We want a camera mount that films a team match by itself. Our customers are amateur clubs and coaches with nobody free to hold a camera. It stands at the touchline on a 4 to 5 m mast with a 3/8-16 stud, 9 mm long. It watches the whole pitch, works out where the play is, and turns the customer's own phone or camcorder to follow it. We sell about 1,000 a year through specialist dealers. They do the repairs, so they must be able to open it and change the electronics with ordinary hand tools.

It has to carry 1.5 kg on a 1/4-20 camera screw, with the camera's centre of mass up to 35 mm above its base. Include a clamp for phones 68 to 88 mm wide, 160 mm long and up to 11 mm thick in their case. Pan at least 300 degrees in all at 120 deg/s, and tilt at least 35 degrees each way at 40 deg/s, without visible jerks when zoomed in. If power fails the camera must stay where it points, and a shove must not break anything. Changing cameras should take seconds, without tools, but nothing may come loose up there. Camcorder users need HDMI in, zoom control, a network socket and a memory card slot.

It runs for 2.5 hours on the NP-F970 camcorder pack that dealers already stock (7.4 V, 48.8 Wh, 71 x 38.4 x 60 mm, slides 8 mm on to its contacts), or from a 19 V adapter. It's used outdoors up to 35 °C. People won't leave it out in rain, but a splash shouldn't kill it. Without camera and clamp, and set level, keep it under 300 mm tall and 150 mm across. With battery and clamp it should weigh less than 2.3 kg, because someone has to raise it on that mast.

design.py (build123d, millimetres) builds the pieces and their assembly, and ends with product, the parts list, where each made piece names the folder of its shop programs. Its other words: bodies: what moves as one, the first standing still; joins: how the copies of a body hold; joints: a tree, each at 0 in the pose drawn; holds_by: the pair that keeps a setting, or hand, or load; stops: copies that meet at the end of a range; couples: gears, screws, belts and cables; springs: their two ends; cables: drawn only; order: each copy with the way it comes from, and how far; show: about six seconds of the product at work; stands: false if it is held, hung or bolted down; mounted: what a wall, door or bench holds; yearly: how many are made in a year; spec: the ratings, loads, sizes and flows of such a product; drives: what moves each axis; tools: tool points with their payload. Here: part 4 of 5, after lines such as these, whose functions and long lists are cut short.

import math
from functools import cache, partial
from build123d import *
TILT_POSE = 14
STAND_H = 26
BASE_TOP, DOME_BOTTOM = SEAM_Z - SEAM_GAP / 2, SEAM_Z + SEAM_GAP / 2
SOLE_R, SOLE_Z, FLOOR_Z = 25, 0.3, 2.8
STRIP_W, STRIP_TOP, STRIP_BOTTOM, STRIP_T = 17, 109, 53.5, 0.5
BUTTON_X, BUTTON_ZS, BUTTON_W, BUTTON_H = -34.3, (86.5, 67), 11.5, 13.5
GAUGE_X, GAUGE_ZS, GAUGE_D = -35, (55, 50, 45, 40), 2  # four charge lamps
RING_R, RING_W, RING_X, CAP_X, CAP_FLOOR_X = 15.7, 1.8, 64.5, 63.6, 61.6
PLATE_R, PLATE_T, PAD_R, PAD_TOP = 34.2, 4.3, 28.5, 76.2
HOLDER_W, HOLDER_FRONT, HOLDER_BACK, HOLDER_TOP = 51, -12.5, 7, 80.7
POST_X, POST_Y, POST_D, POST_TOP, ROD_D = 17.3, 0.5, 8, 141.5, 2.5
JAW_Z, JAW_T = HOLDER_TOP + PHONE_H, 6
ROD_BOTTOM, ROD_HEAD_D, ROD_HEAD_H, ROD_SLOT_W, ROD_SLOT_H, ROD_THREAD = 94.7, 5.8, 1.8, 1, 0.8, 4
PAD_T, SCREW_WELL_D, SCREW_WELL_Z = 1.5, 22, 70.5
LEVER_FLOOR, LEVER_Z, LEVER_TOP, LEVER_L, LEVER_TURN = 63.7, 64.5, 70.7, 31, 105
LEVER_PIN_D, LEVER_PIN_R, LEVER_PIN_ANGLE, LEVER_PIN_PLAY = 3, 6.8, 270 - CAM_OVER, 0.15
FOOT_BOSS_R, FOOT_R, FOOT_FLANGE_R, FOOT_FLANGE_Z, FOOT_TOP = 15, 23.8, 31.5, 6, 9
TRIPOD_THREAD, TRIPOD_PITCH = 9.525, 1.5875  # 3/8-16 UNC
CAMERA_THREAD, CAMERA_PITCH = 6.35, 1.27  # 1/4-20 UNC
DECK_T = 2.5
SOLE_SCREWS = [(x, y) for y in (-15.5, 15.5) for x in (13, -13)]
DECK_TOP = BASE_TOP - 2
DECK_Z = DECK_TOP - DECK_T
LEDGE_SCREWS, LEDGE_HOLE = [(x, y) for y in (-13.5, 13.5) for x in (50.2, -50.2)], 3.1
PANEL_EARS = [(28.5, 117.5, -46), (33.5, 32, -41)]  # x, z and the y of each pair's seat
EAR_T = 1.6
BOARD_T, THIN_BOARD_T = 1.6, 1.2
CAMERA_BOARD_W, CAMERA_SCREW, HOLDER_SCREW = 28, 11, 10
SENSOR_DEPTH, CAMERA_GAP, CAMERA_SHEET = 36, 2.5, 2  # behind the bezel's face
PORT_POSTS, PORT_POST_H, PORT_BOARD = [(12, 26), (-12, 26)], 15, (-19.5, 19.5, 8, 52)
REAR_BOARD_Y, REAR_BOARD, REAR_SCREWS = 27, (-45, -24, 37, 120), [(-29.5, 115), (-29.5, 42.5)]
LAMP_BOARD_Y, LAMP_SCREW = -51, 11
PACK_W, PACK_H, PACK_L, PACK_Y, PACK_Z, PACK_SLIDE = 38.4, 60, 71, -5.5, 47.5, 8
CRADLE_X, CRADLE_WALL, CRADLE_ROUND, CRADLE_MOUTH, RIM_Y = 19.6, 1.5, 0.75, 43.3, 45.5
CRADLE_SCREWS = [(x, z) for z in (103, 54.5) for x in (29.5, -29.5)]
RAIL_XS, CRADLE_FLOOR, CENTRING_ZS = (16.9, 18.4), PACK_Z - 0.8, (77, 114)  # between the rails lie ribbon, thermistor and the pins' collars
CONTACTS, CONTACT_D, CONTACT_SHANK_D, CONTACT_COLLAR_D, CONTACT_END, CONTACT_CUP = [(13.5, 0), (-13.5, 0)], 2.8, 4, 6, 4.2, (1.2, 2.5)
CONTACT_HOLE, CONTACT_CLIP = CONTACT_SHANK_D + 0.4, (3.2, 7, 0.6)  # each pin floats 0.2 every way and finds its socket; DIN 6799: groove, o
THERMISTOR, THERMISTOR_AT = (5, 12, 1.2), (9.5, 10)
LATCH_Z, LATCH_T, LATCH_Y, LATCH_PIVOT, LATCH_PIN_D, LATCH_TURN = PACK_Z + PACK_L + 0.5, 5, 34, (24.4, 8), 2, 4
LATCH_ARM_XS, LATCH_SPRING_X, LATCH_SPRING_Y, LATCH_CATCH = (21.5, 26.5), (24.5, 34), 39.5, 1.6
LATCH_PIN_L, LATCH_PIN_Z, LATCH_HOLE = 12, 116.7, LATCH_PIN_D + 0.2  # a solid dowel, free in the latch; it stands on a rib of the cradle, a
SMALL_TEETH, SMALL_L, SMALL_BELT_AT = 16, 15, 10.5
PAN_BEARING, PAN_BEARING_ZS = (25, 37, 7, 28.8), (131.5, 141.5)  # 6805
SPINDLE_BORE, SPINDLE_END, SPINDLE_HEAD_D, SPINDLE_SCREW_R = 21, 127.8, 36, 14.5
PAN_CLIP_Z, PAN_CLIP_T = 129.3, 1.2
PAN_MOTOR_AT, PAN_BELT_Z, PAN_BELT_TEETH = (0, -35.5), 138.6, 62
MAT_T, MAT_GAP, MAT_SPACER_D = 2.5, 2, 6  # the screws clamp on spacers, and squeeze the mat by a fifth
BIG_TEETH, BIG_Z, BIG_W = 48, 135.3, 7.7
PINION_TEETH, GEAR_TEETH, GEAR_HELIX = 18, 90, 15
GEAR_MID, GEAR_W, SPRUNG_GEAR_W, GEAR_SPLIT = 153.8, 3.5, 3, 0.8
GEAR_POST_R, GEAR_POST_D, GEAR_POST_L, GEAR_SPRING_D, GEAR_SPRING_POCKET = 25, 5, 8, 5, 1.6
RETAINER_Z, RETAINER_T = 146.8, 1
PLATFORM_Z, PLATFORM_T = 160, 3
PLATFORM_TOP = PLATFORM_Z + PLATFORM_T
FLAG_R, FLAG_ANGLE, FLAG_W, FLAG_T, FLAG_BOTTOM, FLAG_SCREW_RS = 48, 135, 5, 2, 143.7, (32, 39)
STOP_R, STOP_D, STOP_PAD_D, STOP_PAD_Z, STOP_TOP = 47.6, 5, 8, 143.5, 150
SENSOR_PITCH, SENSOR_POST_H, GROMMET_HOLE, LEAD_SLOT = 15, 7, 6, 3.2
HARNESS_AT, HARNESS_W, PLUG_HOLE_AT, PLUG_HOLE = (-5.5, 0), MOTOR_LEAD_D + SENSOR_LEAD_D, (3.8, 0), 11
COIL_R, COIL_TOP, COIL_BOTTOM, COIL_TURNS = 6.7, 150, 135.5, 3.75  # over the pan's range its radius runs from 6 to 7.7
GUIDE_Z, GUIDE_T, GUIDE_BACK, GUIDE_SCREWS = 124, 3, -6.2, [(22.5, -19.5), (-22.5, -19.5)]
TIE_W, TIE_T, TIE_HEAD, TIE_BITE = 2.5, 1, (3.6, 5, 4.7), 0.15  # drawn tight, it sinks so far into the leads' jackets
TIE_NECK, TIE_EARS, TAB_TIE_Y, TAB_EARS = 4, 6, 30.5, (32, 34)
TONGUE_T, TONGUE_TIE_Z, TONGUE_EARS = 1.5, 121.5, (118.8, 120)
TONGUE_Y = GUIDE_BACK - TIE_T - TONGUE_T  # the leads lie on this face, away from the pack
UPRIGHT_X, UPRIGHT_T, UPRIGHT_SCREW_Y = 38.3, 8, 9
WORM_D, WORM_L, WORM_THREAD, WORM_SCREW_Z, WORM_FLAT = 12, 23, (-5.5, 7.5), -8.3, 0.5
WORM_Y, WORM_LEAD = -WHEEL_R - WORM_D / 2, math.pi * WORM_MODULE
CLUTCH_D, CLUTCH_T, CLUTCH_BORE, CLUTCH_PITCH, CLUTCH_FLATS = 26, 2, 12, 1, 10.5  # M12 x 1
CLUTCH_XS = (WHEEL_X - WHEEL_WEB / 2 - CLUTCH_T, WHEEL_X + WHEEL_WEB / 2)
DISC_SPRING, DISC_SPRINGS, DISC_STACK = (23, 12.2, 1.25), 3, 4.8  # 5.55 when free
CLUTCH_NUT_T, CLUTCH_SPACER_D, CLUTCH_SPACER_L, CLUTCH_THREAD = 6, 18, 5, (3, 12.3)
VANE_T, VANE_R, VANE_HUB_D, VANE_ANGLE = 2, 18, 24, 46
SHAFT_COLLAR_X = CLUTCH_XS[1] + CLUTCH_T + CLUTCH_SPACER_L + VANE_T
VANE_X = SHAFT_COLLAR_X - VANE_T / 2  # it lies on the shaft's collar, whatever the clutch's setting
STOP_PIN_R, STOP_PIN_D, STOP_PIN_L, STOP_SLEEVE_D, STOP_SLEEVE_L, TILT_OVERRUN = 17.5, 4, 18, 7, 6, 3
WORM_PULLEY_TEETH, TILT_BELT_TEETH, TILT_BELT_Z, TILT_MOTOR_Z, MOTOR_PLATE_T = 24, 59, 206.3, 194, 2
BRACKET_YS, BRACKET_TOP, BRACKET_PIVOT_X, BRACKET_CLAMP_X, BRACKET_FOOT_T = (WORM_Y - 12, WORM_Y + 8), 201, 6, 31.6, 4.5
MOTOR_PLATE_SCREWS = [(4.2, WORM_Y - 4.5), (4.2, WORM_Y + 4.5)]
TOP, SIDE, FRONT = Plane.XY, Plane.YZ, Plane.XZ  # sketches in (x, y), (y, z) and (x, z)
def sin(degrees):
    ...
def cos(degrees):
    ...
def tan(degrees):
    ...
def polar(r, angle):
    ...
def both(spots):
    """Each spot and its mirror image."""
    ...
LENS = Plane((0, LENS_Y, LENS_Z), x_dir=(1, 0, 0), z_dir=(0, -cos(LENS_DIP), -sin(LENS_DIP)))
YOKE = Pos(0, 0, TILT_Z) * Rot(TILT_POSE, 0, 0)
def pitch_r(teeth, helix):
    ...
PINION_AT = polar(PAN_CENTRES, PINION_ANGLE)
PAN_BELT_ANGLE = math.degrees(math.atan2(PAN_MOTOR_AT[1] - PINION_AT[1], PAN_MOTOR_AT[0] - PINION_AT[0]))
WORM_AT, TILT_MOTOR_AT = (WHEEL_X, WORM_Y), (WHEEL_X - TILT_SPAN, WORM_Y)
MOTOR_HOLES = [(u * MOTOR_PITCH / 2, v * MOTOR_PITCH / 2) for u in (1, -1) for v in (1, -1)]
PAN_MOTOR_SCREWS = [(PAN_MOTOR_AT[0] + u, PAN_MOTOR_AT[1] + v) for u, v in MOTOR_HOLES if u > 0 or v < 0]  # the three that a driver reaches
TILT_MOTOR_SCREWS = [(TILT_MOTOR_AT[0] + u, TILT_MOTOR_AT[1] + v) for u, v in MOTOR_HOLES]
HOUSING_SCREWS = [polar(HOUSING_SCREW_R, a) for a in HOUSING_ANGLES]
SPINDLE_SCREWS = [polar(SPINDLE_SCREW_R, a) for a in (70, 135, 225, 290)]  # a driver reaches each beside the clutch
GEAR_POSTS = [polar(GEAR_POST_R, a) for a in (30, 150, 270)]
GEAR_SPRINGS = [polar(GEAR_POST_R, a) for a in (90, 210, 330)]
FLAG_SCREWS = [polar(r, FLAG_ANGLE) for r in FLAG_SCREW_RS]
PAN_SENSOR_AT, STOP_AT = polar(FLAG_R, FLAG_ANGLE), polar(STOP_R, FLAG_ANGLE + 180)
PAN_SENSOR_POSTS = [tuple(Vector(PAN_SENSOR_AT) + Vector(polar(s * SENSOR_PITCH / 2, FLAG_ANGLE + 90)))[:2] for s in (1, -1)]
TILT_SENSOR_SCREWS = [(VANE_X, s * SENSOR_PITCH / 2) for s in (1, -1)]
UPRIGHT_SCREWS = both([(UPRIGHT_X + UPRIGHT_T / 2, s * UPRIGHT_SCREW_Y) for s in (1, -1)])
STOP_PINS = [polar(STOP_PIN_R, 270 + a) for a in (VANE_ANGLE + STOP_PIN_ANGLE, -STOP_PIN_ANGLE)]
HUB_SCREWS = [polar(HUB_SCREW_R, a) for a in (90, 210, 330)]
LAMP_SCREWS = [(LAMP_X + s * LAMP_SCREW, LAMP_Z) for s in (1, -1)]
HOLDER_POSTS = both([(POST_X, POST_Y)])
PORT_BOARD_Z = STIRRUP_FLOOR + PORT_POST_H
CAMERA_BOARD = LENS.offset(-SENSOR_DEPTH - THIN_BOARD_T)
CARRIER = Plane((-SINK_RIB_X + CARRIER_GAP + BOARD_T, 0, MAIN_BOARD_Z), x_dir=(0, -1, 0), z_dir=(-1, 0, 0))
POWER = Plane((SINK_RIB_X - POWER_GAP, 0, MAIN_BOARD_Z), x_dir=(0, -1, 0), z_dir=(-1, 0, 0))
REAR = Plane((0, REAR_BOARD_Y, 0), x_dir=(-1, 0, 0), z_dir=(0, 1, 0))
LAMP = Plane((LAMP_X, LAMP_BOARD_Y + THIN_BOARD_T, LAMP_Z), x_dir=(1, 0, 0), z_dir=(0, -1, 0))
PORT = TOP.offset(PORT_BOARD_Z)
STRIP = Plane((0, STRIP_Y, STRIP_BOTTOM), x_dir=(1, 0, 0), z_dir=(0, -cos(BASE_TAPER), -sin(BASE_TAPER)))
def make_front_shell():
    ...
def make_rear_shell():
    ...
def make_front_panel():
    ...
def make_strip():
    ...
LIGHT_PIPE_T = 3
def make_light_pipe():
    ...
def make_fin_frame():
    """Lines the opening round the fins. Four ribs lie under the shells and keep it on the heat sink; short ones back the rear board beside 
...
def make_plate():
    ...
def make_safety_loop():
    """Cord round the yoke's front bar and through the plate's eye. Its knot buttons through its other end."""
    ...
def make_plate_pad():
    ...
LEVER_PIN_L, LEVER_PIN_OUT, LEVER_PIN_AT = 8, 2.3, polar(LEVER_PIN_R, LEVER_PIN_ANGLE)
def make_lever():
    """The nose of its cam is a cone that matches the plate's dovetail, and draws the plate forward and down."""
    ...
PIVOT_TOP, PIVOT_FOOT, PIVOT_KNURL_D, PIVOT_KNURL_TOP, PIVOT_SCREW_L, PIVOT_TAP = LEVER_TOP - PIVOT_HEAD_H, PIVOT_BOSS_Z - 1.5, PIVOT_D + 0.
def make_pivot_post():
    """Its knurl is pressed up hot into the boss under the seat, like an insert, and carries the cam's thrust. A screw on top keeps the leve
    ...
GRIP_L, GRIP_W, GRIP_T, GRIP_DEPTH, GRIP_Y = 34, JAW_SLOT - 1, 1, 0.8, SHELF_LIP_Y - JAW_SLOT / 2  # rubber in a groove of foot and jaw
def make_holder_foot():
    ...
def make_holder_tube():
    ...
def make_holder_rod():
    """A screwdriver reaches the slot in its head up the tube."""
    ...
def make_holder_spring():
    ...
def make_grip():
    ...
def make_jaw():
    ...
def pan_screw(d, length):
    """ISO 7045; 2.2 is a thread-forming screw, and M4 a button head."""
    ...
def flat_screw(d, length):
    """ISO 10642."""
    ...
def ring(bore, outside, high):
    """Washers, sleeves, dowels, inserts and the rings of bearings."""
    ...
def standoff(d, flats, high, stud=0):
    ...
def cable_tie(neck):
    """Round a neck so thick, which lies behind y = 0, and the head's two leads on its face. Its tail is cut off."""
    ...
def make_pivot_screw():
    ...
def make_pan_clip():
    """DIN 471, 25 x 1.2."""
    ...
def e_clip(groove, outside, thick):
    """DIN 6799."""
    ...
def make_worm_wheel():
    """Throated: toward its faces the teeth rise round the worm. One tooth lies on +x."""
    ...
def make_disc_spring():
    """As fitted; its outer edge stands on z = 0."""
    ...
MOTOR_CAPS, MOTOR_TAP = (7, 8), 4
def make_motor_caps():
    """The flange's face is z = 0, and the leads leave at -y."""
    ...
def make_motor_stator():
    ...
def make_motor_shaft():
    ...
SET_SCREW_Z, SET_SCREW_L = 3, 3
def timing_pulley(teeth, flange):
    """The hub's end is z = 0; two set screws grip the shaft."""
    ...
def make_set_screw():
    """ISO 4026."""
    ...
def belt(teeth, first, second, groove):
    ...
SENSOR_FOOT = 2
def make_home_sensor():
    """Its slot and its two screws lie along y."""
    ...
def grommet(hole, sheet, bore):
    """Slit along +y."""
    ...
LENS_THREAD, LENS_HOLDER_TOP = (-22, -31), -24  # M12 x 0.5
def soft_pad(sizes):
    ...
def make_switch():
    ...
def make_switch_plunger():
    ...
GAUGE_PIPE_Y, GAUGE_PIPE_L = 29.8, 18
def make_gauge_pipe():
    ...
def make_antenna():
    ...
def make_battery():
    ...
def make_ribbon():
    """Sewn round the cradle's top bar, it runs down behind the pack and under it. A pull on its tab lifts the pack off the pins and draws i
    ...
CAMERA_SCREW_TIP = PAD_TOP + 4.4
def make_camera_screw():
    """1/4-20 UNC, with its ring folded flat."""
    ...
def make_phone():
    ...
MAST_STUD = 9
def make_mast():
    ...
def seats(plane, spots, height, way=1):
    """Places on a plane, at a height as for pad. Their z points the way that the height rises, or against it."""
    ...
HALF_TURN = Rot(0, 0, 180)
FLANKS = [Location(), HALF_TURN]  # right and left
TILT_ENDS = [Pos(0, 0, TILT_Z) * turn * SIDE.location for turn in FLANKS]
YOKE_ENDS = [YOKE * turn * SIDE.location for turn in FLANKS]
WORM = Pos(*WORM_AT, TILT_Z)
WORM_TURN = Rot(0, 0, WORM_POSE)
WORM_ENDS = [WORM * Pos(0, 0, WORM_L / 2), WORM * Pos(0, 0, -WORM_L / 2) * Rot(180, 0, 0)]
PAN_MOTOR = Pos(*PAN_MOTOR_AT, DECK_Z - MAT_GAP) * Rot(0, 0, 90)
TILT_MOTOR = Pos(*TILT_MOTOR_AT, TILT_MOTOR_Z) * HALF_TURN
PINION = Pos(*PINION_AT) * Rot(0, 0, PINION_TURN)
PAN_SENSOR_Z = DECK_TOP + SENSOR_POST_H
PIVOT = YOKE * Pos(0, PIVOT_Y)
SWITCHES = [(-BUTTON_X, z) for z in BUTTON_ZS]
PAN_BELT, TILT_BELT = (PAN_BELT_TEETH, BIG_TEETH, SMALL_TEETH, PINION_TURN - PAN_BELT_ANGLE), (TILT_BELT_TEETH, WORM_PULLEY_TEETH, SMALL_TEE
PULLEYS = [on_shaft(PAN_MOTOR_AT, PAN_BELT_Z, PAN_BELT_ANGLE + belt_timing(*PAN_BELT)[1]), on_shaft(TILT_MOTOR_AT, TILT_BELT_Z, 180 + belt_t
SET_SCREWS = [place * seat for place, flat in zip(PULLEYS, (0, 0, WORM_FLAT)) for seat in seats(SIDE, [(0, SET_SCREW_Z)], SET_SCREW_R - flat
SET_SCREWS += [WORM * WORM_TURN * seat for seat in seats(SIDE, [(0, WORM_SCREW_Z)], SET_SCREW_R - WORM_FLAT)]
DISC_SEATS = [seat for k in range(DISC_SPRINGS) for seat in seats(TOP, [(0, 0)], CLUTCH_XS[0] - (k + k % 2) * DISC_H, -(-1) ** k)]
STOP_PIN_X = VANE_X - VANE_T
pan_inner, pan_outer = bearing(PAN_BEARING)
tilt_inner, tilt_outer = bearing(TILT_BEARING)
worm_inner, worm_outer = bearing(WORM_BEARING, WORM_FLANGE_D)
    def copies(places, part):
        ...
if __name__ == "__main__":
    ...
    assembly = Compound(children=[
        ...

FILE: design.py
        *copies(seats(TOP, PORT_POSTS, FOOT_TOP, -1), flat_screw(3, 6)),  # Standoff screw
        *copies(seats(TOP, PORT_POSTS, PORT_BOARD_Z + BOARD_T), pan_screw(3, 8)),  # Port board screw
        REAR.location * make_rear_board(),  # Rear board-1
        *copies(seats(FRONT, REAR_SCREWS, REAR_BOARD_Y, -1), pan_screw(2.2, 6.5)),  # Rear board screw
        *copies(seats(REAR, SWITCHES, BOARD_T), make_switch()),  # Switch
        *copies(seats(REAR, SWITCHES, BOARD_T), make_switch_plunger()),  # Switch plunger
        LAMP.location * make_lamp_board(),  # Lamp board-1
        *copies(seats(FRONT, LAMP_SCREWS, LAMP_BOARD_Y + THIN_BOARD_T), pan_screw(2.2, 6.5)),  # Lamp board screw
        make_antenna(),  # Antenna-1
        # shells
        make_front_shell(),  # Front shell-1
        make_rear_shell(),  # Rear shell-1
        *copies(seats(TOP, SOLE_SCREWS, SOLE_Z, -1), flat_screw(3, 8)),  # Sole screw
        *copies(seats(TOP, LEDGE_SCREWS, BASE_TOP), pan_screw(2.5, 5)),  # Ledge screw
        make_front_panel(),  # Front panel-1
        *copies([seat for x, z, y in PANEL_EARS for seat in seats(FRONT, both([(x, z)]), y + EAR_T)], pan_screw(2.2, 6.5)),  # Panel screw
        STRIP.location * make_strip(),  # Strip-1
        STRIP.offset(STRIP_T - LIGHT_PIPE_T).location * make_light_pipe(),  # Light pipe-1
        *copies(FLANKS, make_fin_frame()),  # Fin frame
        *copies([Pos(0, 0, z - BUTTON_ZS[0]) for z in BUTTON_ZS], make_button()),  # Button
        *copies(seats(FRONT, [(GAUGE_X, z) for z in GAUGE_ZS], GAUGE_PIPE_Y), make_gauge_pipe()),  # Gauge pipe
        make_port_flap(),  # Port flap-1
        make_socket_flap(),  # Socket flap-1
        *copies(FLANKS, make_seam_strip()),  # Seam strip
        make_battery_cover(),  # Battery cover-1
        # battery bay
        make_cradle(),  # Cradle-1
        *copies(seats(FRONT, CRADLE_SCREWS, CRADLE_MOUTH - CRADLE_WALL, -1), pan_screw(2.2, 6.5)),  # Cradle screw
        *copies(seats(TOP, CONTACTS, PACK_Z), make_contact_pin()),  # Contact pin
        *copies(seats(TOP, CONTACTS, PACK_Z + CONTACT_GROOVE[0]), HALF_TURN * e_clip(*CONTACT_CLIP)),  # Contact clip
        Pos(*THERMISTOR_AT, CRADLE_FLOOR - (THERMISTOR_AT[1] - CRADLE_BACK) * tan(0.5)) * Rot(-0.5, 0, 0) * soft_pad(THERMISTOR),  # Thermistor-1
        make_ribbon(),  # Ribbon-1
        Pos(0, 0, LATCH_Z) * make_latch(),  # Latch-1
        Pos(*LATCH_PIVOT, LATCH_PIN_Z) * ring(0, LATCH_PIN_D, LATCH_PIN_L),  # Latch pin-1
        *copies(seats(SIDE, [(LATCH_SPRING_Y, LATCH_Z + LATCH_T / 2)], LATCH_SPRING_X[0]), make_latch_spring()),  # Latch spring
        make_battery(),  # Battery-1
        # motors, pulleys and belts: pan, tilt, worm
        *copies([PAN_MOTOR, TILT_MOTOR], make_motor_caps()),  # Motor caps
        *copies([PAN_MOTOR, TILT_MOTOR], make_motor_stator()),  # Motor stator
        *copies([PAN_MOTOR, TILT_MOTOR], make_motor_shaft()),  # Motor shaft
        *copies(PULLEYS[:2], timing_pulley(SMALL_TEETH, 13)),  # Small pulley
        PULLEYS[2] * timing_pulley(WORM_PULLEY_TEETH, 18),  # Worm pulley-1
        *copies(SET_SCREWS, make_set_screw()),  # Set screw
        Pos(*PINION_AT, PAN_BELT_Z) * Rot(0, 0, PAN_BELT_ANGLE) * belt(*PAN_BELT),  # Pan belt-1
        Pos(*WORM_AT, TILT_BELT_Z) * HALF_TURN * belt(*TILT_BELT),  # Tilt belt-1
        # pan joint
        make_pan_housing(),  # Pan housing-1
        *copies(seats(TOP, HOUSING_SCREWS, DECK_Z, -1), flat_screw(3, 6)),  # Housing screw
        *copies([Pos(0, 0, z) for z in PAN_BEARING_ZS], pan_outer),  # Pan bearing outer
        *copies([Pos(0, 0, z) for z in PAN_BEARING_ZS], pan_inner),  # Pan bearing inner
        make_spindle(),  # Spindle-1
        Pos(0, 0, PAN_CLIP_Z + PAN_CLIP_T) * ring(PAN_BORE + 0.2, PAN_RING, PAN_BEARING_ZS[0] - PAN_CLIP_Z - PAN_CLIP_T),  # Pan wave washer-1
        Pos(0, 0, PAN_CLIP_Z) * make_pan_clip(),  # Pan circlip-1
        PAN_MOTOR * make_motor_mat(),  # Motor mat-1
        *copies(seats(TOP, PAN_MOTOR_SCREWS, DECK_Z - MAT_GAP), ring(3.2, MAT_SPACER_D, MAT_GAP)),  # Mat spacer
        *copies(seats(TOP, PAN_MOTOR_SCREWS, DECK_TOP), pan_screw(3, 8)),  # Pan motor screw
        Pos(*PINION_AT) * make_axle(),  # Axle-1
        *copies(seats(TOP, [PINION_AT], DECK_Z, -1), ring(3.2, 7, 0.5)),  # Axle washer
        *copies(seats(TOP, [PINION_AT], DECK_Z - 0.5, -1), pan_screw(3, 5)),  # Axle screw
        Pos(*PINION_AT, AXLE_CLIP_Z) * HALF_TURN * e_clip(*AXLE_CLIP),  # Axle clip-1
        PINION * make_pinion(),  # Pinion-1
        PINION * Pos(0, 0, BIG_Z) * make_big_pulley(),  # Big pulley-1
        make_fixed_gear(),  # Fixed gear-1
        make_sprung_gear(),  # Sprung gear-1
        *copies(seats(TOP, GEAR_POSTS, RETAINER_Z + RETAINER_T), ring(2.7, GEAR_POST_D, GEAR_POST_L)),  # Gear post
        *copies(seats(TOP, GEAR_SPRINGS, RETAINER_Z + RETAINER_T), make_gear_spring()),  # Gear spring
        Pos(0, 0, RETAINER_Z) * make_retainer(),  # Retainer-1
        *copies(seats(TOP, GEAR_POSTS, RETAINER_Z, -1), pan_screw(2.5, 16)),  # Gear screw
        make_platform(),  # Platform-1
        Pos(*HARNESS_AT, PLATFORM_Z) * grommet(GROMMET_HOLE, PLATFORM_T, HARNESS_W),  # Harness grommet-1
        Pos(HARNESS_AT[0], TAB_TIE_Y, PLATFORM_TOP) * Rot(-90, 0, 0) * cable_tie(PLATFORM_T),  # Head tie-1
        make_lead_guide(),  # Lead guide-1
        Pos(0, TONGUE_Y, TONGUE_TIE_Z) * Rot(0, 180, 0) * cable_tie(TONGUE_T),  # Guide tie-1
        *copies(seats(TOP, GUIDE_SCREWS, GUIDE_Z, -1), pan_screw(3, 8)),  # Guide screw
        *copies(seats(TOP, SPINDLE_SCREWS, PLATFORM_TOP), pan_screw(3, 8)),  # Spindle screw
        Rot(0, 0, FLAG_ANGLE) * make_flag(),  # Flag-1
        *copies(seats(TOP, FLAG_SCREWS, PLATFORM_TOP + FLAG_T), pan_screw(2.5, 5)),  # Flag screw
        Pos(*STOP_AT) * make_stop_post(),  # Stop post-1
        Pos(*STOP_AT, STOP_PAD_Z) * make_stop_pad(),  # Stop pad-1
        *copies(seats(TOP, [STOP_AT], DECK_Z, -1), pan_screw(3, 8)),  # Stop screw
        Pos(*PAN_SENSOR_AT, DECK_Z) * Rot(0, 0, FLAG_ANGLE) * grommet(GROMMET_HOLE, DECK_T, 3),  # Grommet-1
        *copies(seats(TOP, PAN_SENSOR_POSTS, DECK_TOP), standoff(2, 4, SENSOR_POST_H, stud=3)),  # Sensor standoff
        *copies([Rot(0, 0, FLAG_ANGLE) * Pos(FLAG_R, 0, PAN_SENSOR_Z), Pos(VANE_X, 0, PLATFORM_TOP)], make_home_sensor()),  # Home sensor
        *copies(seats(TOP, PAN_SENSOR_POSTS, PAN_SENSOR_Z + SENSOR_FOOT) + seats(TOP, TILT_SENSOR_SCREWS, PLATFORM_TOP + SENSOR_FOOT), pan_screw(2, 5)),  # Sensor screw
        # tilt joint
        *copies([end * Pos(0, 0, UPRIGHT_X) for end in TILT_ENDS], make_upright()),  # Upright
        *copies(seats(TOP, UPRIGHT_SCREWS, PLATFORM_Z, -1), flat_screw(3, 8)),  # Upright screw
        *copies([end * Pos(0, 0, UPRIGHT_X) for end in TILT_ENDS], tilt_outer),  # Tilt bearing outer
        *copies([end * Pos(0, 0, UPRIGHT_X) for end in TILT_ENDS], tilt_inner),  # Tilt bearing inner
        *copies([TILT_ENDS[0] * seat for seat in seats(TOP, STOP_PINS, STOP_PIN_X)], ring(0, STOP_PIN_D, STOP_PIN_L)),  # Stop pin
        *copies([TILT_ENDS[0] * seat for seat in seats(TOP, STOP_PINS, STOP_PIN_X)], make_stop_sleeve()),  # Stop sleeve
        YOKE_ENDS[0] * make_tilt_shaft(),  # Tilt shaft-1
        YOKE_ENDS[0] * make_worm_wheel(),  # Worm wheel-1
        *copies([YOKE_ENDS[0] * Pos(0, 0, x) for x in CLUTCH_XS], make_clutch_plate()),  # Clutch plate
        *copies([YOKE_ENDS[0] * seat for seat in DISC_SEATS], make_disc_spring()),  # Disc spring
        YOKE_ENDS[0] * Pos(0, 0, CLUTCH_XS[0] - DISC_STACK - CLUTCH_NUT_T) * standoff(CLUTCH_BORE, 18, CLUTCH_NUT_T),  # Clutch nut-1
        YOKE_ENDS[0] * Pos(0, 0, CLUTCH_XS[1] + CLUTCH_T) * make_clutch_spacer(),  # Clutch spacer-1
        YOKE_ENDS[0] * Pos(0, 0, SHAFT_COLLAR_X - VANE_T) * make_vane(),  # Vane-1
        make_worm_bracket(),  # Worm bracket-1
        *copies(seats(TOP, [(BRACKET_PIVOT_X, WORM_Y)], PLATFORM_Z, -1), flat_screw(3, 8)),  # Bracket pivot screw
        Pos(BRACKET_CLAMP_X, WORM_Y, PLATFORM_TOP + BRACKET_FOOT_T) * ring(3.2, 7, 0.5),  # Bracket washer-1
        Pos(BRACKET_CLAMP_X, WORM_Y, PLATFORM_TOP + BRACKET_FOOT_T + 0.5) * pan_screw(3, 8),  # Bracket clamp screw-1
        *copies(WORM_ENDS, worm_outer),  # Worm bearing outer
        *copies(WORM_ENDS, worm_inner),  # Worm bearing inner
        WORM * WORM_TURN * make_worm(),  # Worm-1
        WORM * WORM_TURN * make_worm_shaft(),  # Worm shaft-1
        WORM * Pos(0, 0, WORM_CLIP_Z) * e_clip(*WORM_CLIP),  # Worm clip-1
        Pos(0, 0, TILT_MOTOR_Z) * make_motor_plate(),  # Motor plate-1
        *copies(seats(TOP, MOTOR_PLATE_SCREWS, TILT_MOTOR_Z + MOTOR_PLATE_T), pan_screw(2.5, 6)),  # Motor plate screw
        *copies(seats(TOP, TILT_MOTOR_SCREWS, TILT_MOTOR_Z + MOTOR_PLATE_T), pan_screw(3, 5)),  # Tilt motor screw
        # dome
        *copies(FLANKS, make_dome_half()),  # Dome half
        *copies(FLANKS, make_cheek()),  # Cheek
        *copies([turn * seat for turn in FLANKS for seat in seats(SIDE, CHEEK_SCREWS, CHEEK_WELL_X)], pan_screw(3, 8)),  # Cheek screw
        *copies([end * Pos(0, 0, FELT_X) for end in TILT_ENDS], make_felt_washer()),  # Felt washer
        # yoke
        *copies(YOKE_ENDS, make_hub()),  # Hub
        *copies([end * Pos(0, 0, HUB_WELL_X) for end in YOKE_ENDS], ring(4.3, 9, 0.8)),  # Shaft washer
        *copies([end * Pos(0, 0, HUB_WELL_X + 0.8) for end in YOKE_ENDS], pan_screw(4, 8)),  # Shaft screw
        YOKE * make_yoke(),  # Yoke-1
        YOKE * make_yoke_liner(),  # Yoke liner-1
        *copies([end * seat for end in YOKE_ENDS for seat in seats(TOP, HUB_SCREWS, CAP_FLOOR_X)], flat_screw(3, 10)),  # Hub screw
        *copies(YOKE_ENDS, make_hub_cap()),  # Hub cap
        *copies(YOKE_ENDS, make_hub_ring()),  # Hub ring
        # quick release
        YOKE * SIDE.location * Pos(*CORD_AT) * make_seat_cord(),  # Seat cord-1
        PIVOT * Pos(0, 0, LEVER_FLOOR) * ring(5.3, 10, LEVER_Z - LEVER_FLOOR),  # Lever wave washer-1
        PIVOT * make_lever(),  # Lever-1
        PIVOT * Pos(*LEVER_PIN_AT, LEVER_Z - LEVER_PIN_OUT) * ring(0, LEVER_PIN_D, LEVER_PIN_L),  # Lever pin-1
        PIVOT * make_pivot_post(),  # Pivot post-1
        PIVOT * Pos(0, 0, PIVOT_TOP) * make_pivot_screw(),  # Pivot screw-1
        YOKE * make_plate(),  # Plate-1
        YOKE * Pos(0, 0, PAD_TOP - PAD_T) * make_plate_pad(),  # Plate pad-1
        YOKE * make_camera_screw(),  # Camera screw-1
        YOKE * make_safety_loop(),  # Safety loop-1
        # phone holder
        YOKE * make_holder_foot(),  # Holder foot-1
        *copies([YOKE * Pos(*spot) for spot in HOLDER_POSTS], make_holder_tube()),  # Holder tube
        *copies([YOKE * Pos(*spot) for spot in HOLDER_POSTS], make_holder_rod()),  # Holder rod
        *copies([YOKE * Pos(*spot, ROD_BOTTOM + ROD_HEAD_H) for spot in HOLDER_POSTS], make_holder_spring()),  # Holder spring
        YOKE * make_jaw(),  # Jaw-1
        *copies([YOKE * Pos(0, GRIP_Y, z) for z in (HOLDER_TOP - GRIP_DEPTH, JAW_Z + GRIP_DEPTH - GRIP_T)], make_grip()),  # Grip
        YOKE * make_phone(),  # Phone-1
        make_mast(),  # Mast-1
    ])
    assembly.locate(Pos(0, 0, STAND_H))


# ======================================================================== product
def spot(x, y, z, frame=Location()):
    """A point of a frame, with its height from the floor."""
    return list((Pos(0, 0, STAND_H) * frame * Pos(x, y, z)).position)


def each(name, last, first=1):
    return [f"{name}-{k}" for k in range(first, last + 1)]


def thread(male, d, pitch, start, end):
    return {"male": male, "d": d, "pitch": pitch, "from": list(start), "to": list(end)}


def put(names, way=None, travel=30, **more):
    return {"put": [names] if isinstance(names, str) else names, **({"from": list(way), "travel": travel} if way else {}), **more}


def group(name, *steps):
    return {"group": name, "steps": list(steps)}


def pair(name, k):
    return [f"{name} outer-{k}", f"{name} inner-{k}"]


def motor(k):
    return [f"Motor caps-{k}", f"Motor stator-{k}", f"Motor shaft-{k}"]


def set_screws(*numbers):
    return [put(f"Set screw-{n}", Plane(SET_SCREWS[n - 1]).z_dir, 5) for n in numbers]


def along(way, by):
    return [by * v for v in way]


ABOVE, BELOW, RIGHT, LEFT, AHEAD, BEHIND = (0, 0, 1), (0, 0, -1), (1, 0, 0), (-1, 0, 0), (0, -1, 0), (0, 1, 0)
SIGHT, BLIND = tuple(LENS.z_dir), tuple(-LENS.z_dir)
YOKE_UP, YOKE_DOWN, YOKE_BACK = (0, -sin(TILT_POSE), cos(TILT_POSE)), (0, sin(TILT_POSE), -cos(TILT_POSE)), (0, cos(TILT_POSE), sin(TILT_POSE))
ENDS = ((1, RIGHT), (2, LEFT))

BLACK, ORANGE, ANODISED = "#161618 plastic", "#ec6c1c plastic", "black anodised"
SHEET_ALLOY, BAR_ALLOY, PROFILE_ALLOY = "aluminium 5052-H32", "aluminium 6061-T6", "aluminium 6063-T6"
MADE = [
    ("PC-ABS", BLACK, "Front shell, Rear shell, Fin frame, Battery cover, Button, Cradle, Dome half"),
    ("PC-ABS", ORANGE, "Front panel, Cheek, Hub ring"),
    ("PC-ABS", "#38383b plastic", "Hub cap"),
    ("TPE", "black rubber", "Port flap, Socket flap"),
    ("PC", "#0c0c0e plastic", "Strip"),
    ("acrylic", "#c8f5d2 plastic", "Light pipe"),
    ("PA6-GF30", "#221e1e plastic", "Yoke, Yoke liner"),
    ("acetal (POM)", "white plastic", "Fixed gear, Sprung gear, Big pulley, Latch, Lead guide"),
    (SHEET_ALLOY, "aluminium", "Stirrup, Deck, Camera bracket, Platform, Motor plate, Gasket collar"),
    (BAR_ALLOY, "aluminium", "Pan housing, Spindle, Stop post, Upright, Hub, Worm bracket, Clutch spacer"),
    (BAR_ALLOY, ANODISED, "Foot, Plate, Lever, Holder foot, Holder tube, Jaw"),
    (PROFILE_ALLOY, ANODISED, "Heat sink"),
    ("aluminium 7075-T6", "aluminium", "Tilt shaft"),
    ("brass C360", "brass", "Tripod socket, Pinion"),
    ("brass C360", "gold", "Contact pin"),
    ("stainless steel 303", "stainless steel", "Axle, Worm shaft, Pivot post"),
    ("case-hardening steel 16MnCr5", "polished steel", "Worm"),
    ("stainless steel 304", "stainless steel", "Retainer, Flag, Vane, Clutch plate"),
    ("bolt steel 23MnB4", "blackened steel", "Holder rod"),
    ("spring steel", "steel", "Latch spring, Gear spring, Holder spring"),
    ("rubber EPDM", "black rubber", "Motor mat, Stop pad, Stop sleeve, Plate pad, Grip, Seat cord"),
    ("foam", "black foam", "Lens gasket"),
    ("felt", "black felt", "Felt washer"),
    ("FR4", "green", "Carrier board, Power board, Camera board, Port board, Rear board, Lamp board"),
]
STANDARD = {
    "ISO10642 M3x6": "Foot screw, Sink screw, Standoff screw, Housing screw",
    "ISO10642 M3x8": "Sole screw, Upright screw, Bracket pivot screw",
    "ISO10642 M3x10": "Hub screw",
    "ISO7045 M2x5": "Lens holder screw, Sensor screw",
    "ISO7045 M2x6": "Camera board screw",
    "ISO7045 M2.5x5": "Ledge screw, Flag screw",
    "ISO7045 M2.5x6": "Power board screw, Motor plate screw",
    "ISO7045 M2.5x8": "Carrier screw",
    "ISO7045 M2.5x16": "Gear screw",
    "ISO7045 M3x5": "Axle screw, Tilt motor screw",
    "ISO7045 M3x8": "Deck screw, Pan motor screw, Bracket clamp screw, Spindle screw, Stop screw, Cheek screw, Guide screw, Port board screw",
    "ISO7045 M3x10": "Bracket screw",
    "ISO4026 M3x3": "Set screw",
    "ISO7380 M4x8": "Shaft screw",
    "TAPPING 2.2x6.5": "Rear board screw, Lamp board screw, Panel screw, Cradle screw",
    "ISO7089 M3": "Axle washer, Bracket washer",
    "ISO7089 M4": "Shaft washer",
    "NYLON M2.5": "Power board washer",
    "ISO4035 M12x1": "Clutch nut",
    "DIN6799 3.2": "Axle clip, Contact clip",
    "DIN6799 4": "Worm clip",
    "BEARING 6805": "Pan bearing outer, Pan bearing inner",
    "BEARING 608": "Tilt bearing outer, Tilt bearing inner",
}
STEPPER = "NEMA stepper motor 14, 35 x 28, round shaft 5, 0.12 N m"
FISHEYE = "fisheye lens 1.4 mm, 185 degrees, M12 x 0.5"
FLANGED = "flanged ball bearing F695ZZ, 5 x 13 x 4"
TACT = "tactile switch 6 x 6 x 9.5, surface mount, 3.2 N"
TIE = "cable tie 2.5 x 100, nylon, 80 N"


def unit(name, material, finish, grams, *threads, **more):
    return {"bought": name, "material": material, "finish": finish, "grams": grams, **({"threads": list(threads)} if threads else {}), **more}


pieces = {name: {"folder": name.lower().replace(" ", "_"), "material": material, "finish": finish} for material, finish, names in MADE for name in names.split(", ")}
pieces |= {name: {"bought": standard} for standard, names in STANDARD.items() for name in names.split(", ")}
for name in ("Cheek screw", "Sink screw", "Sole screw", "Carrier screw", "Power board screw"):
    pieces[name]["finish"] = "blackened steel"
pieces["Holder rod"]["threads"] = [thread(True, ROD_D, PITCH[ROD_D], (0, 0, JAW_Z), (0, 0, JAW_Z + ROD_THREAD))]
pieces["Jaw"]["threads"] = [thread(False, ROD_D, PITCH[ROD_D], (*post, JAW_Z), (*post, JAW_Z + JAW_T)) for post in HOLDER_POSTS]
pieces["Tilt shaft"]["threads"] = [thread(True, CLUTCH_BORE, CLUTCH_PITCH, *[(0, 0, x) for x in CLUTCH_THREAD])]

pieces["Worm"]["threads"] = [thread(False, 3, PITCH[3], (WORM_BORE / 2, 0, WORM_SCREW_Z), (WORM_HUB_D / 2, 0, WORM_SCREW_Z))]
PULLEY_THREADS = [thread(False, 3, 0.5, (2.5 * u, 2.5 * v, SET_SCREW_Z), (6.5 * u, 6.5 * v, SET_SCREW_Z)) for u, v in ((1, 0), (0, 1))]
pieces |= {
    "Motor caps": unit(STEPPER, "die-cast aluminium", "aluminium", 32.2, *[thread(False, 3, 0.5, (*hole, 0), (*hole, -MOTOR_TAP)) for hole in MOTOR_HOLES]),
    "Motor stator": unit(STEPPER, "laminated steel", "black paint", 94),
    "Motor shaft": unit(STEPPER, "stainless steel 303", "ground steel", 3.8),
    "Small pulley": unit("timing pulley GT2, 16 teeth, 6 mm belt, bore 5", "aluminium 6061", "aluminium", 3.3, *PULLEY_THREADS),
    "Worm pulley": unit("timing pulley GT2, 24 teeth, 6 mm belt, bore 5", "aluminium 6061", "aluminium", 5.5, *PULLEY_THREADS),
    "Worm wheel": unit("throated worm wheel, module 0.8, 50 teeth, for one start, right-hand, bore 12", "phosphor bronze", "bronze", 41),
    "Disc spring": unit("disc spring DIN 2093, 23 x 12.2 x 1.25, 1.85 high when free, 2330 N", "spring steel", "blackened spring steel", 2.9),
    "Pan belt": unit("timing belt round-tooth 2 mm, 6 wide, endless, 124 long, 62 teeth", "rubber", "black rubber", 0.9, flexible=True),
    "Tilt belt": unit("timing belt round-tooth 2 mm, 6 wide, endless, 118 long, 59 teeth", "rubber", "black rubber", 0.85, flexible=True),
    "Worm bearing outer": unit(FLANGED, "bearing steel", "steel", 2.1),
    "Worm bearing inner": unit(FLANGED, "bearing steel", "steel", 0.7),
    "Pan circlip": unit("shaft circlip DIN 471 25 x 1.2, groove 23.9 x 1.3", "spring steel", "blackened spring steel", 1.84),
    "Pan wave washer": unit("wave spring washer 25.2 x 28.8 x 0.3, for 25 mm shaft, 60 N", "spring steel", "bright steel", 0.4, flexible=True),
    "Lever wave washer": unit("wave spring washer 5.3 x 10 x 0.2, 1.4 high when free, 20 N", "spring steel", "bright steel", 0.09, flexible=True),
    "Grommet": unit("slit cable grommet for a 6 hole in 2.5 sheet, bore 3", "rubber", "black rubber", 0.2, flexible=True),
    "Harness grommet": unit("slit cable grommet for a 6 hole in 3 sheet, bore 3.6", "rubber", "black rubber", 0.2, flexible=True),
    "Stop pin": unit("hardened dowel pin 4 m6 x 18, steel, ISO 8734", "hardened steel, 60 HRC", "ground steel", 1.76),
    "Lever pin": unit("hardened dowel pin 3 m6 x 8, steel, ISO 8734", "hardened steel, 60 HRC", "ground steel", 0.44),
    "Pivot screw": unit("slotted screw with large head DIN 921 M3 x 4", "stainless steel", "blackened steel", 0.9, thread(True, 3, 0.5, (0, 0, 0), (0, 0, -PIVOT_SCREW_L))),
    "Latch pin": unit("hardened dowel pin 2 m6 x 12, steel, ISO 8734", "hardened steel, 60 HRC", "ground steel", 0.3),
    "Camera spacer": unit("round spacer M2 x 2.5, bore 2.2, outside 4, nylon", "pa6", "natural white nylon", 0.03),
    "Carrier spacer": unit("round spacer M2.5 x 3, bore 2.7, outside 5, nylon", "pa6", "natural white nylon", 0.05),
    "Mat spacer": unit("round spacer M3 x 2, bore 3.2, outside 6, nylon", "pa6", "natural white nylon", 0.05),
    "Head tie": unit(TIE, "pa66", "natural white nylon", 0.3, flexible=True),
    "Guide tie": unit(TIE, "pa66", "natural white nylon", 0.3, flexible=True),
    "Gear post": unit("round spacer M2.5 x 8, bore 2.7, outside 5, nylon", "pa6", "natural white nylon", 0.13),
    "Port standoff": unit("hexagon standoff M3 x 15, female-female, 5.5 across flats, brass", "brass", "brass", 2.64,
                          *[thread(False, 3, 0.5, (0, 0, end), (0, 0, PORT_POST_H / 2)) for end in (0, PORT_POST_H)]),
    "Sensor standoff": unit("male-female hexagon standoff M2 x 7 + 3, 4 across flats, brass", "brass", "brass", 0.8,
                            thread(True, 2, 0.4, (0, 0, -0.6), (0, 0, -3)), thread(False, 2, 0.4, (0, 0, SENSOR_POST_H), (0, 0, SENSOR_POST_H - 4))),
    "Home sensor": unit("slotted optical switch, 3.2 mm slot, 3.3 V, with three leads", "PC", "black plastic", 0.8),
    "Thermistor": unit("film thermistor NTC 10k B3380 on a self-adhesive foam pad, with two leads", "foam", "black foam", 0.1),
    "Ribbon": unit("woven pull ribbon, 12 wide, polyester", "fabric", "black fabric", 0.4, flexible=True),
    "Switch": unit(TACT, "pa6", "black plastic", 0.25),
    "Switch plunger": unit(TACT, "pom", "grey plastic", 0.09),
    "Gauge pipe": unit("press-in light pipe 2 x 18", "PC", "clear", 0.07),
    "Antenna": unit("self-adhesive Wi-Fi antenna 2.4 and 5 GHz, 44 x 10, with coaxial lead", "polyimide", "black plastic", 0.5, flexible=True),
    "Seam strip": unit("self-adhesive closed-cell foam strip 8 x 1, 12 long", "foam", "black foam", 0.02, flexible=True),
    "Safety loop": unit("soft shackle of braided nylon cord 1.5, 100 round, with button knot", "pa66", "black fabric", 0.3, flexible=True),
    "Compute module": unit("AI system-on-module 30 x 46 with Wi-Fi, HDMI receiver, EDID memory and heat spreader, 5 V 8 W", "FR4", "aluminium", 16),
    "Module pad": unit("thermal pad 27 x 41 x 1.5, soft gap filler, 3 W/mK", "ceramic-filled silicone", "grey rubber", 4),
    "Power pad": unit("thermal pad 30 x 50 x 4, soft gap filler, 3 W/mK", "ceramic-filled silicone", "grey rubber", 14),
    "Lens barrel": unit(FISHEYE, "aluminium", ANODISED, 16, thread(True, 12, 0.5, (0, 0, LENS_THREAD[0]), (0, 0, LENS_THREAD[1]))),
    "Lens glass": unit(FISHEYE, "glass", "#1d5148 glass", 12),
    "Lens holder": unit("lens holder M12 x 0.5, 20 between its screws", "PBT", "black plastic", 1.5, thread(False, 12, 0.5, (0, 0, LENS_HOLDER_TOP), (0, 0, 3 - SENSOR_DEPTH)),
                        *[thread(False, 2, 0.4, (*hole, -SENSOR_DEPTH), (*hole, 5 - SENSOR_DEPTH)) for hole in both([(HOLDER_SCREW, 0)])]),
    "Battery": unit("lithium-ion camcorder battery NP-F970, 7.4 V 6600 mAh 48.8 Wh, with protection and thermistor", "ABS", "#303033 plastic", 300),
    "Camera screw": unit("camera screw 1/4-20 UNC with folding ring", "stainless steel", "stainless steel", 7, thread(True, CAMERA_THREAD, CAMERA_PITCH, (0, 0, PAD_TOP), (0, 0, CAMERA_SCREW_TIP))),
    "Phone": unit("phone, 6.7 inch", "glass", "#e9ebf0 paint", 221, prop=True),
    "Mast": unit("top of the mast, with a 3/8-16 UNC stud", "aluminium", "#e4e4e4 paint", 40, thread(True, TRIPOD_THREAD, TRIPOD_PITCH, (0, 0, 0), (0, 0, MAST_STUD))),
}

bodies = {
    "base": ["Foot-1"],
    "head": ["Platform-1", "Harness grommet-1", "Head tie-1", "Spindle-1", "Pan wave washer-1", "Pan circlip-1", "Fixed gear-1", "Sprung gear-1", "Retainer-1", "Flag-1", "Home sensor-2", "Worm bracket-1", "Bracket pivot screw-1", "Bracket washer-1",
             "Bracket clamp screw-1", "Motor plate-1", "Motor caps-2", "Motor stator-2", "Tilt belt-1", *each("Sensor screw", 4, 3), *each("Gear post", 3), *each("Gear spring", 3), *each("Gear screw", 3),
             *[c for name in ("Pan bearing inner", "Flag screw", "Upright", "Tilt bearing outer", "Stop pin", "Stop sleeve", "Worm bearing outer", "Motor plate screw", "Dome half", "Cheek", "Felt washer") for c in each(name, 2)],
             *[c for name in ("Spindle screw", "Upright screw", "Tilt motor screw", "Cheek screw") for c in each(name, 4)]],
    "yoke": ["Yoke-1", "Yoke liner-1", "Tilt shaft-1", "Worm wheel-1", "Vane-1", "Clutch spacer-1", "Clutch nut-1", *each("Disc spring", DISC_SPRINGS), "Seat cord-1", "Pivot post-1", "Lever wave washer-1", "Pivot screw-1", "Plate-1", "Plate pad-1", "Safety loop-1", "Camera screw-1", "Holder foot-1", "Grip-1", "Phone-1", *each("Hub screw", 6),
             *[c for name in ("Tilt bearing inner", "Clutch plate", "Hub", "Shaft washer", "Shaft screw", "Hub cap", "Hub ring", "Holder tube", "Holder spring") for c in each(name, 2)]],
    "pinion": ["Pinion-1", "Big pulley-1"],
    "pan rotor": ["Motor shaft-1", "Small pulley-1", *each("Set screw", 2)],
    "tilt rotor": ["Motor shaft-2", "Small pulley-2", *each("Set screw", 4, 3)],
    "worm": ["Worm-1", "Worm shaft-1", "Worm clip-1", *each("Worm bearing inner", 2), "Worm pulley-1", *each("Set screw", 7, 5)],
    "lever": ["Lever-1", "Lever pin-1"],
    "jaw": ["Jaw-1", "Grip-2", *each("Holder rod", 2)],
    "latch": ["Latch-1"],
    "flap": ["Port flap-1"],
    "power button": ["Button-1", "Switch plunger-1"],
    "record button": ["Button-2", "Switch plunger-2"],
}

# Glue is retaining compound on bearings and the fixed clutch plate, toughened epoxy on the abraded and primed yoke halves, and adhesive film or cyanoacrylate elsewhere.
# Screws in metal get medium threadlocker, the camera screw none; the lens gets a drop once it is focused, and the clutch nut once it is set. Gears, worm, clutch and axle are greased and run in.
# Sole, ledge and cheek screws bear on PC-ABS, which liquid threadlocker cracks: they get none, and are bought with a dry nylon patch.
joins = [
    ["Tripod socket-1", "Foot-1", "press"], ["Lens glass-1", "Lens barrel-1", "glue"], ["Lens gasket-1", "Gasket collar-1", "glue"], ["Compute module-1", "Carrier board-1", "solder"], ["Antenna-1", "Front shell-1", "glue"],
    ["Power pad-1", "Heat sink-1", "glue"], ["Module pad-1", "Heat sink-2", "glue"], ["Strip-1", "Front panel-1", "glue"], ["Light pipe-1", "Front panel-1", "glue"],
    ["Battery cover-1", "Rear shell-1", "snap"], ["Socket flap-1", "Rear shell-1", "snap"], ["Big pulley-1", "Pinion-1", "press"], ["Stop pad-1", "Stop post-1", "glue"],
    ["Worm clip-1", "Worm shaft-1", "snap"], ["Clutch plate-2", "Tilt shaft-1", "glue"], ["Clutch nut-1", "Tilt shaft-1", "glue"], ["Thermistor-1", "Cradle-1", "glue"], ["Ribbon-1", "Cradle-1", "sew"], ["Seat cord-1", "Yoke-1", "glue"],
    ["Yoke liner-1", "Yoke-1", "glue"], ["Lever pin-1", "Lever-1", "press"], ["Pivot post-1", "Yoke liner-1", "press"], ["Plate pad-1", "Plate-1", "glue"], ["Safety loop-1", "Plate-1", "tie"], ["Axle clip-1", "Axle-1", "snap"], ["Pan circlip-1", "Spindle-1", "snap"],
    ["Grommet-1", "Deck-1", "snap"], ["Harness grommet-1", "Platform-1", "snap"], ["Head tie-1", "Platform-1", "tie"], ["Guide tie-1", "Lead guide-1", "tie"],
    ["Grip-1", "Holder foot-1", "glue"], ["Grip-2", "Jaw-1", "glue"], ["Gasket collar-1", "Lens barrel-1", "glue"],
    *[[pipe, "Rear shell-1", "press"] for pipe in each("Gauge pipe", 4)],
    *[join for k in (1, 2) for join in (
        [f"Seam strip-{k}", "Rear shell-1", "glue"], [f"Switch-{k}", "Rear board-1", "solder"], [f"Contact clip-{k}", f"Contact pin-{k}", "snap"], [f"Pan bearing outer-{k}", "Pan housing-1", "press"], [f"Tilt bearing outer-{k}", f"Upright-{k}", "press"],
        [f"Worm bearing outer-{k}", "Worm bracket-1", "glue"], [f"Stop pin-{k}", "Upright-1", "press"], [f"Stop sleeve-{k}", f"Stop pin-{k}", "glue"], [f"Felt washer-{k}", f"Cheek-{k}", "glue"],
        [f"Pan bearing inner-{k}", "Spindle-1", "glue"], [f"Worm bearing inner-{k}", "Worm shaft-1", "press"], [f"Hub ring-{k}", "Yoke-1", "press"], [f"Holder tube-{k}", "Holder foot-1", "press"])],
]

order = [
    put("Foot-1"), put("Tripod socket-1", ABOVE),
    group("stirrup", put("Stirrup-1"), put(each("Port standoff", 2), ABOVE), put(each("Standoff screw", 2), BELOW)),
    put("@stirrup", ABOVE), put(each("Foot screw", 4), ABOVE),
    group("sensor", put("Camera board-1"), put("Lens holder-1", SIGHT), put(each("Lens holder screw", 2), BLIND)),
    group("camera", put("Camera bracket-1"), put(each("Camera spacer", 4), SIGHT), put("@sensor", SIGHT), put(each("Camera board screw", 4), SIGHT),
          put(["Lens barrel-1", "Lens glass-1"], SIGHT), put("Gasket collar-1", SIGHT), put("Lens gasket-1", SIGHT)),
    put("@camera", ABOVE), put(each("Bracket screw", 2), ABOVE), put("Port board-1", ABOVE), put(each("Port board screw", 2), ABOVE),
    group("right side", put("Heat sink-1"), put("Power pad-1", LEFT), put(each("Power board washer", 4), LEFT), put("Power board-1", LEFT), put(each("Power board screw", 4), LEFT)),
    group("computer", put("Carrier board-1"), put("Compute module-1", LEFT)),
    group("left side", put("Heat sink-2"), put("Module pad-1", RIGHT), put(each("Carrier spacer", 4), RIGHT), put("@computer", RIGHT), put(each("Carrier screw", 4), RIGHT)),
    group("deck", put("Pan housing-1"), put(pair("Pan bearing", 1), BELOW), put(pair("Pan bearing", 2), ABOVE), put("Deck-1", BELOW), put(each("Housing screw", 3), BELOW),
          put("Spindle-1", ABOVE, 40), put("Pan wave washer-1", BELOW), put("Pan circlip-1", BELOW),
          put("Motor mat-1", BELOW), put(each("Mat spacer", 3), BELOW), put(motor(1), BELOW), put("Pan motor screw-1", ABOVE),
          put("Axle-1", ABOVE), put("Axle washer-1", BELOW), put("Axle screw-1", BELOW), put("Stop post-1", ABOVE), put("Stop screw-1", BELOW), put("Stop pad-1", ABOVE),
          put(each("Sensor standoff", 2), ABOVE), put("Home sensor-1", ABOVE), put(each("Sensor screw", 2), ABOVE), put("Grommet-1", BELOW)),
    group("pinion", put("Pinion-1"), put("Big pulley-1", BELOW)),
    group("right upright", put("Upright-1"), put(pair("Tilt bearing", 1), LEFT), put(each("Stop pin", 2), LEFT), put(each("Stop sleeve", 2), LEFT)),
    group("left upright", put("Upright-2"), put(pair("Tilt bearing", 2), RIGHT)),
    group("tilt shaft", put("Tilt shaft-1"), *[put(copy, LEFT, 90) for copy in ("Vane-1", "Clutch spacer-1", "Clutch plate-2", "Worm wheel-1", "Clutch plate-1", *each("Disc spring", DISC_SPRINGS), "Clutch nut-1")],
          put("@right upright", RIGHT), put("@left upright", LEFT)),
    group("worm shaft", put("Worm shaft-1"), put("Worm clip-1", AHEAD)),
    group("worm", put("Worm bracket-1"), put(pair("Worm bearing", 1), path=[[0, 0, -8], [30, 0, 0]]), put(pair("Worm bearing", 2), path=[[0, 0, 8], [30, 0, 0]]), put("Worm-1", RIGHT),
          put("@worm shaft", ABOVE, 60), *set_screws(7)),
    group("head", put("Platform-1"), put("Home sensor-2", ABOVE), put(each("Sensor screw", 4, 3), ABOVE), put("Flag-1", ABOVE), put(each("Flag screw", 2), ABOVE),
          put("@tilt shaft", ABOVE), put(each("Upright screw", 4), BELOW), put("@worm", AHEAD), put("Bracket pivot screw-1", BELOW), put("Bracket washer-1", ABOVE), put("Bracket clamp screw-1", ABOVE),
          put("Fixed gear-1", BELOW), put(each("Gear post", 3), BELOW), put("Sprung gear-1", BELOW), put(each("Gear spring", 3), BELOW), put("Retainer-1", BELOW), put(each("Gear screw", 3), BELOW)),
    # The belt is laid round both pulleys while the worm's is still loose, and all go down together
    group("tilt motor", put(motor(2)), put("Motor plate-1", ABOVE), put(each("Tilt motor screw", 4), ABOVE), put("Small pulley-2", ABOVE), *set_screws(3, 4), put("Tilt belt-1", in_place="threaded"),
          put("Worm pulley-1", path=[along(LEFT, 4), along(ABOVE, 30)])),
    group("tower", put("@deck"), put("@right side", BELOW), put("@left side", BELOW), put(each("Deck screw", 4), ABOVE),
          # With the belt on, the pan motor is drawn back in its slots with 20 N, and all three screws are tightened
          put("@pinion", ABOVE), put("Axle clip-1", AHEAD), put("Small pulley-1", ABOVE), *set_screws(1, 2), put("Pan belt-1", in_place="threaded"), put(each("Pan motor screw", 3, 2), ABOVE),
          put("@head", ABOVE, 20, lead=2 * math.pi * pitch_r(GEAR_TEETH, GEAR_HELIX) / tan(GEAR_HELIX), at=spot(0, 0, GEAR_MID)), put(each("Spindle screw", 4), ABOVE),
          put("@tilt motor", ABOVE, 60), put(each("Motor plate screw", 2), ABOVE), *set_screws(5, 6),
          # The head's two leads are heat-set into a coil, and go down the keyhole and the spindle. The guide goes up into the coil with their tails in its slot
          put("Harness grommet-1", path=[along(RIGHT, PLUG_HOLE_AT[0] - HARNESS_AT[0]), along(ABOVE, 8), along(BEHIND, 50)]), put("Head tie-1", in_place="tied"),
          put("Lead guide-1", path=[along(BELOW, 30), along(BEHIND, 80)]), put(each("Guide screw", 2), BELOW), put("Guide tie-1", in_place="tied")),
    # The leads are plugged in while the chassis is still bare
    put("@tower", ABOVE, 60), put(each("Sink screw", 2), RIGHT), put(each("Sink screw", 4, 3), LEFT),
    put("Fin frame-1", RIGHT), put("Fin frame-2", LEFT),
    group("bay", put("Cradle-1"), put(each("Contact pin", 2), ABOVE), put(each("Contact clip", 2), AHEAD), put("Thermistor-1", ABOVE), put("Ribbon-1", in_place="threaded"), put("Latch-1", BEHIND, 60), put("Latch pin-1", ABOVE), put("Latch spring-1", BEHIND)),
    group("keys", put("Rear board-1"), put(["Switch-1", "Switch plunger-1"], BEHIND), put(["Switch-2", "Switch plunger-2"], BEHIND)),
    group("rear", put("Rear shell-1"), put(each("Seam strip", 2), AHEAD), put(each("Gauge pipe", 4), BEHIND), put("@bay", AHEAD, 70), put(each("Cradle screw", 4), AHEAD), put(each("Button", 2), AHEAD, 60),
          put("@keys", AHEAD, 40), put(each("Rear board screw", 2), AHEAD)),
    # The rear shell's flat cable and battery lead are plugged in from the open front; lamp and antenna have the slack to be plugged in before the front shell closes
    put("@rear", BEHIND, 80), put(each("Ledge screw", 4, 3), ABOVE), put(each("Sole screw", 4, 3), BELOW),
    group("panel", put("Front panel-1"), put("Light pipe-1", AHEAD), put("Strip-1", AHEAD), put("Lamp board-1", BEHIND), put(each("Lamp board screw", 2), BEHIND)),
    group("front", put("Front shell-1"), put("Antenna-1", BEHIND), put("@panel", BEHIND, 70), put(each("Panel screw", 4), BEHIND)),
    put("@front", AHEAD, 70), put(each("Ledge screw", 2), ABOVE), put(each("Sole screw", 2), BELOW),
    put("Dome half-1", AHEAD, 70), put("Dome half-2", BEHIND, 70),
    *[step for k, way in ENDS for step in (put(f"Cheek-{k}", way), put(each("Cheek screw", 2 * k, 2 * k - 1), way), put(f"Felt washer-{k}", way), put(f"Hub-{k}", way),
                                           put(f"Shaft washer-{k}", way), put(f"Shaft screw-{k}", way))],
    group("jaw", put("Jaw-1"), put("Grip-2", YOKE_DOWN)),
    group("holder", put("Holder foot-1"), put("Grip-1", YOKE_UP), put(each("Holder tube", 2), YOKE_UP), put(each("Holder spring", 2), YOKE_DOWN, 70), put("@jaw", YOKE_UP), put(each("Holder rod", 2), YOKE_DOWN, 90)),
    group("plate", put("Plate-1"), put("Plate pad-1", YOKE_UP), put("@holder", YOKE_UP), put("Camera screw-1", YOKE_DOWN)),
    group("lever", put("Lever-1"), put("Lever pin-1", YOKE_DOWN)),
    group("yoke", put("Yoke-1"), put("Seat cord-1", YOKE_DOWN), put("Yoke liner-1", YOKE_DOWN, 110), put("Pivot post-1", YOKE_DOWN), put("Lever wave washer-1", YOKE_UP), put("@lever", YOKE_UP), put("Pivot screw-1", YOKE_UP),
          put("@plate", path=[along(YOKE_BACK, 2.1), along(YOKE_UP, 30)]),  # with the lever open
          put("Safety loop-1", in_place="threaded")),
    put("@yoke", YOKE_UP, 80),
    *[step for k, way in ENDS for step in (put(each("Hub screw", 3 * k, 3 * k - 2), way), put(f"Hub cap-{k}", way), put(f"Hub ring-{k}", way))],
    put("Battery-1", path=[[0, 0, PACK_SLIDE], [0, 80, 0]], aside={"Latch-1": along(RIGHT, LATCH_CATCH + 0.05)}),
    put("Battery cover-1", BEHIND), put("Port flap-1", LEFT), put("Socket flap-1", BEHIND), put("Mast-1", BELOW), put("Phone-1", RIGHT, 120),
]

BOARD_PLANES = {"carrier": CARRIER, "power": POWER, "camera": CAMERA_BOARD, "port": PORT, "rear": REAR, "lamp": LAMP}


def plug(board, name, height, leaves=True):
    """The end of a cable in its plug, at a height over the board's underside."""
    (u, v, way), plane = PLUGS[board][name], BOARD_PLANES[board]
    out = plane.x_dir * way[0] + plane.y_dir * way[1] if way else plane.z_dir * math.copysign(1, height)
    return ["base", spot(u, v, height, plane.location), list(out if leaves else -out)]


def via(x, y, z, *way, on="base"):
    return [on, spot(x, y, z), list(Vector(way).normalized())]


def cable(d, colour, *through):
    return {"d": d, "finish": f"{colour} plastic", "through": list(through)}


def coiled(lift):
    """One of the head's two leads, wound clockwise down the spindle. The coil opens and closes by nearly a whole turn over the pan's range."""
    steps = round(8 * COIL_TURNS)
    return [via(*polar(COIL_R, 180 - 45 * k), lift + COIL_TOP + (COIL_BOTTOM - COIL_TOP) * (k - 1) / (steps - 2), *polar(1, 90 - 45 * k), -0.1, on="head" if 2 * k < steps else "base") for k in range(1, steps)]


def through_head(d, side):
    """Beside the other lead: along the platform's tab, in a bow down the grommet, round the coil, and down the guide's tongue."""
    x, off = HARNESS_AT[0], side * (HARNESS_W - d) / 2
    tab = [via(x + off, TAB_TIE_Y + y, PLATFORM_TOP + d / 2, *AHEAD, on="head") for y in (TIE_W, -TIE_W)]
    bow = [via(x + off / 2, 8, PLATFORM_TOP + 9 - off, *AHEAD, on="head"), *[via(x, off, z, *BELOW, on="head") for z in (PLATFORM_TOP + 1.5, PLATFORM_Z - 1.5)]]
    tongue = [via(-off, TONGUE_Y + 0.4, SPINDLE_END + 0.7, 0, -0.3, -1), *[via(-off, TONGUE_Y - d / 2, z, *BELOW) for z in (GUIDE_Z - 1, TONGUE_EARS[0])]]
    return [*tab, *bow, *coiled(side * 0.95), *tongue]
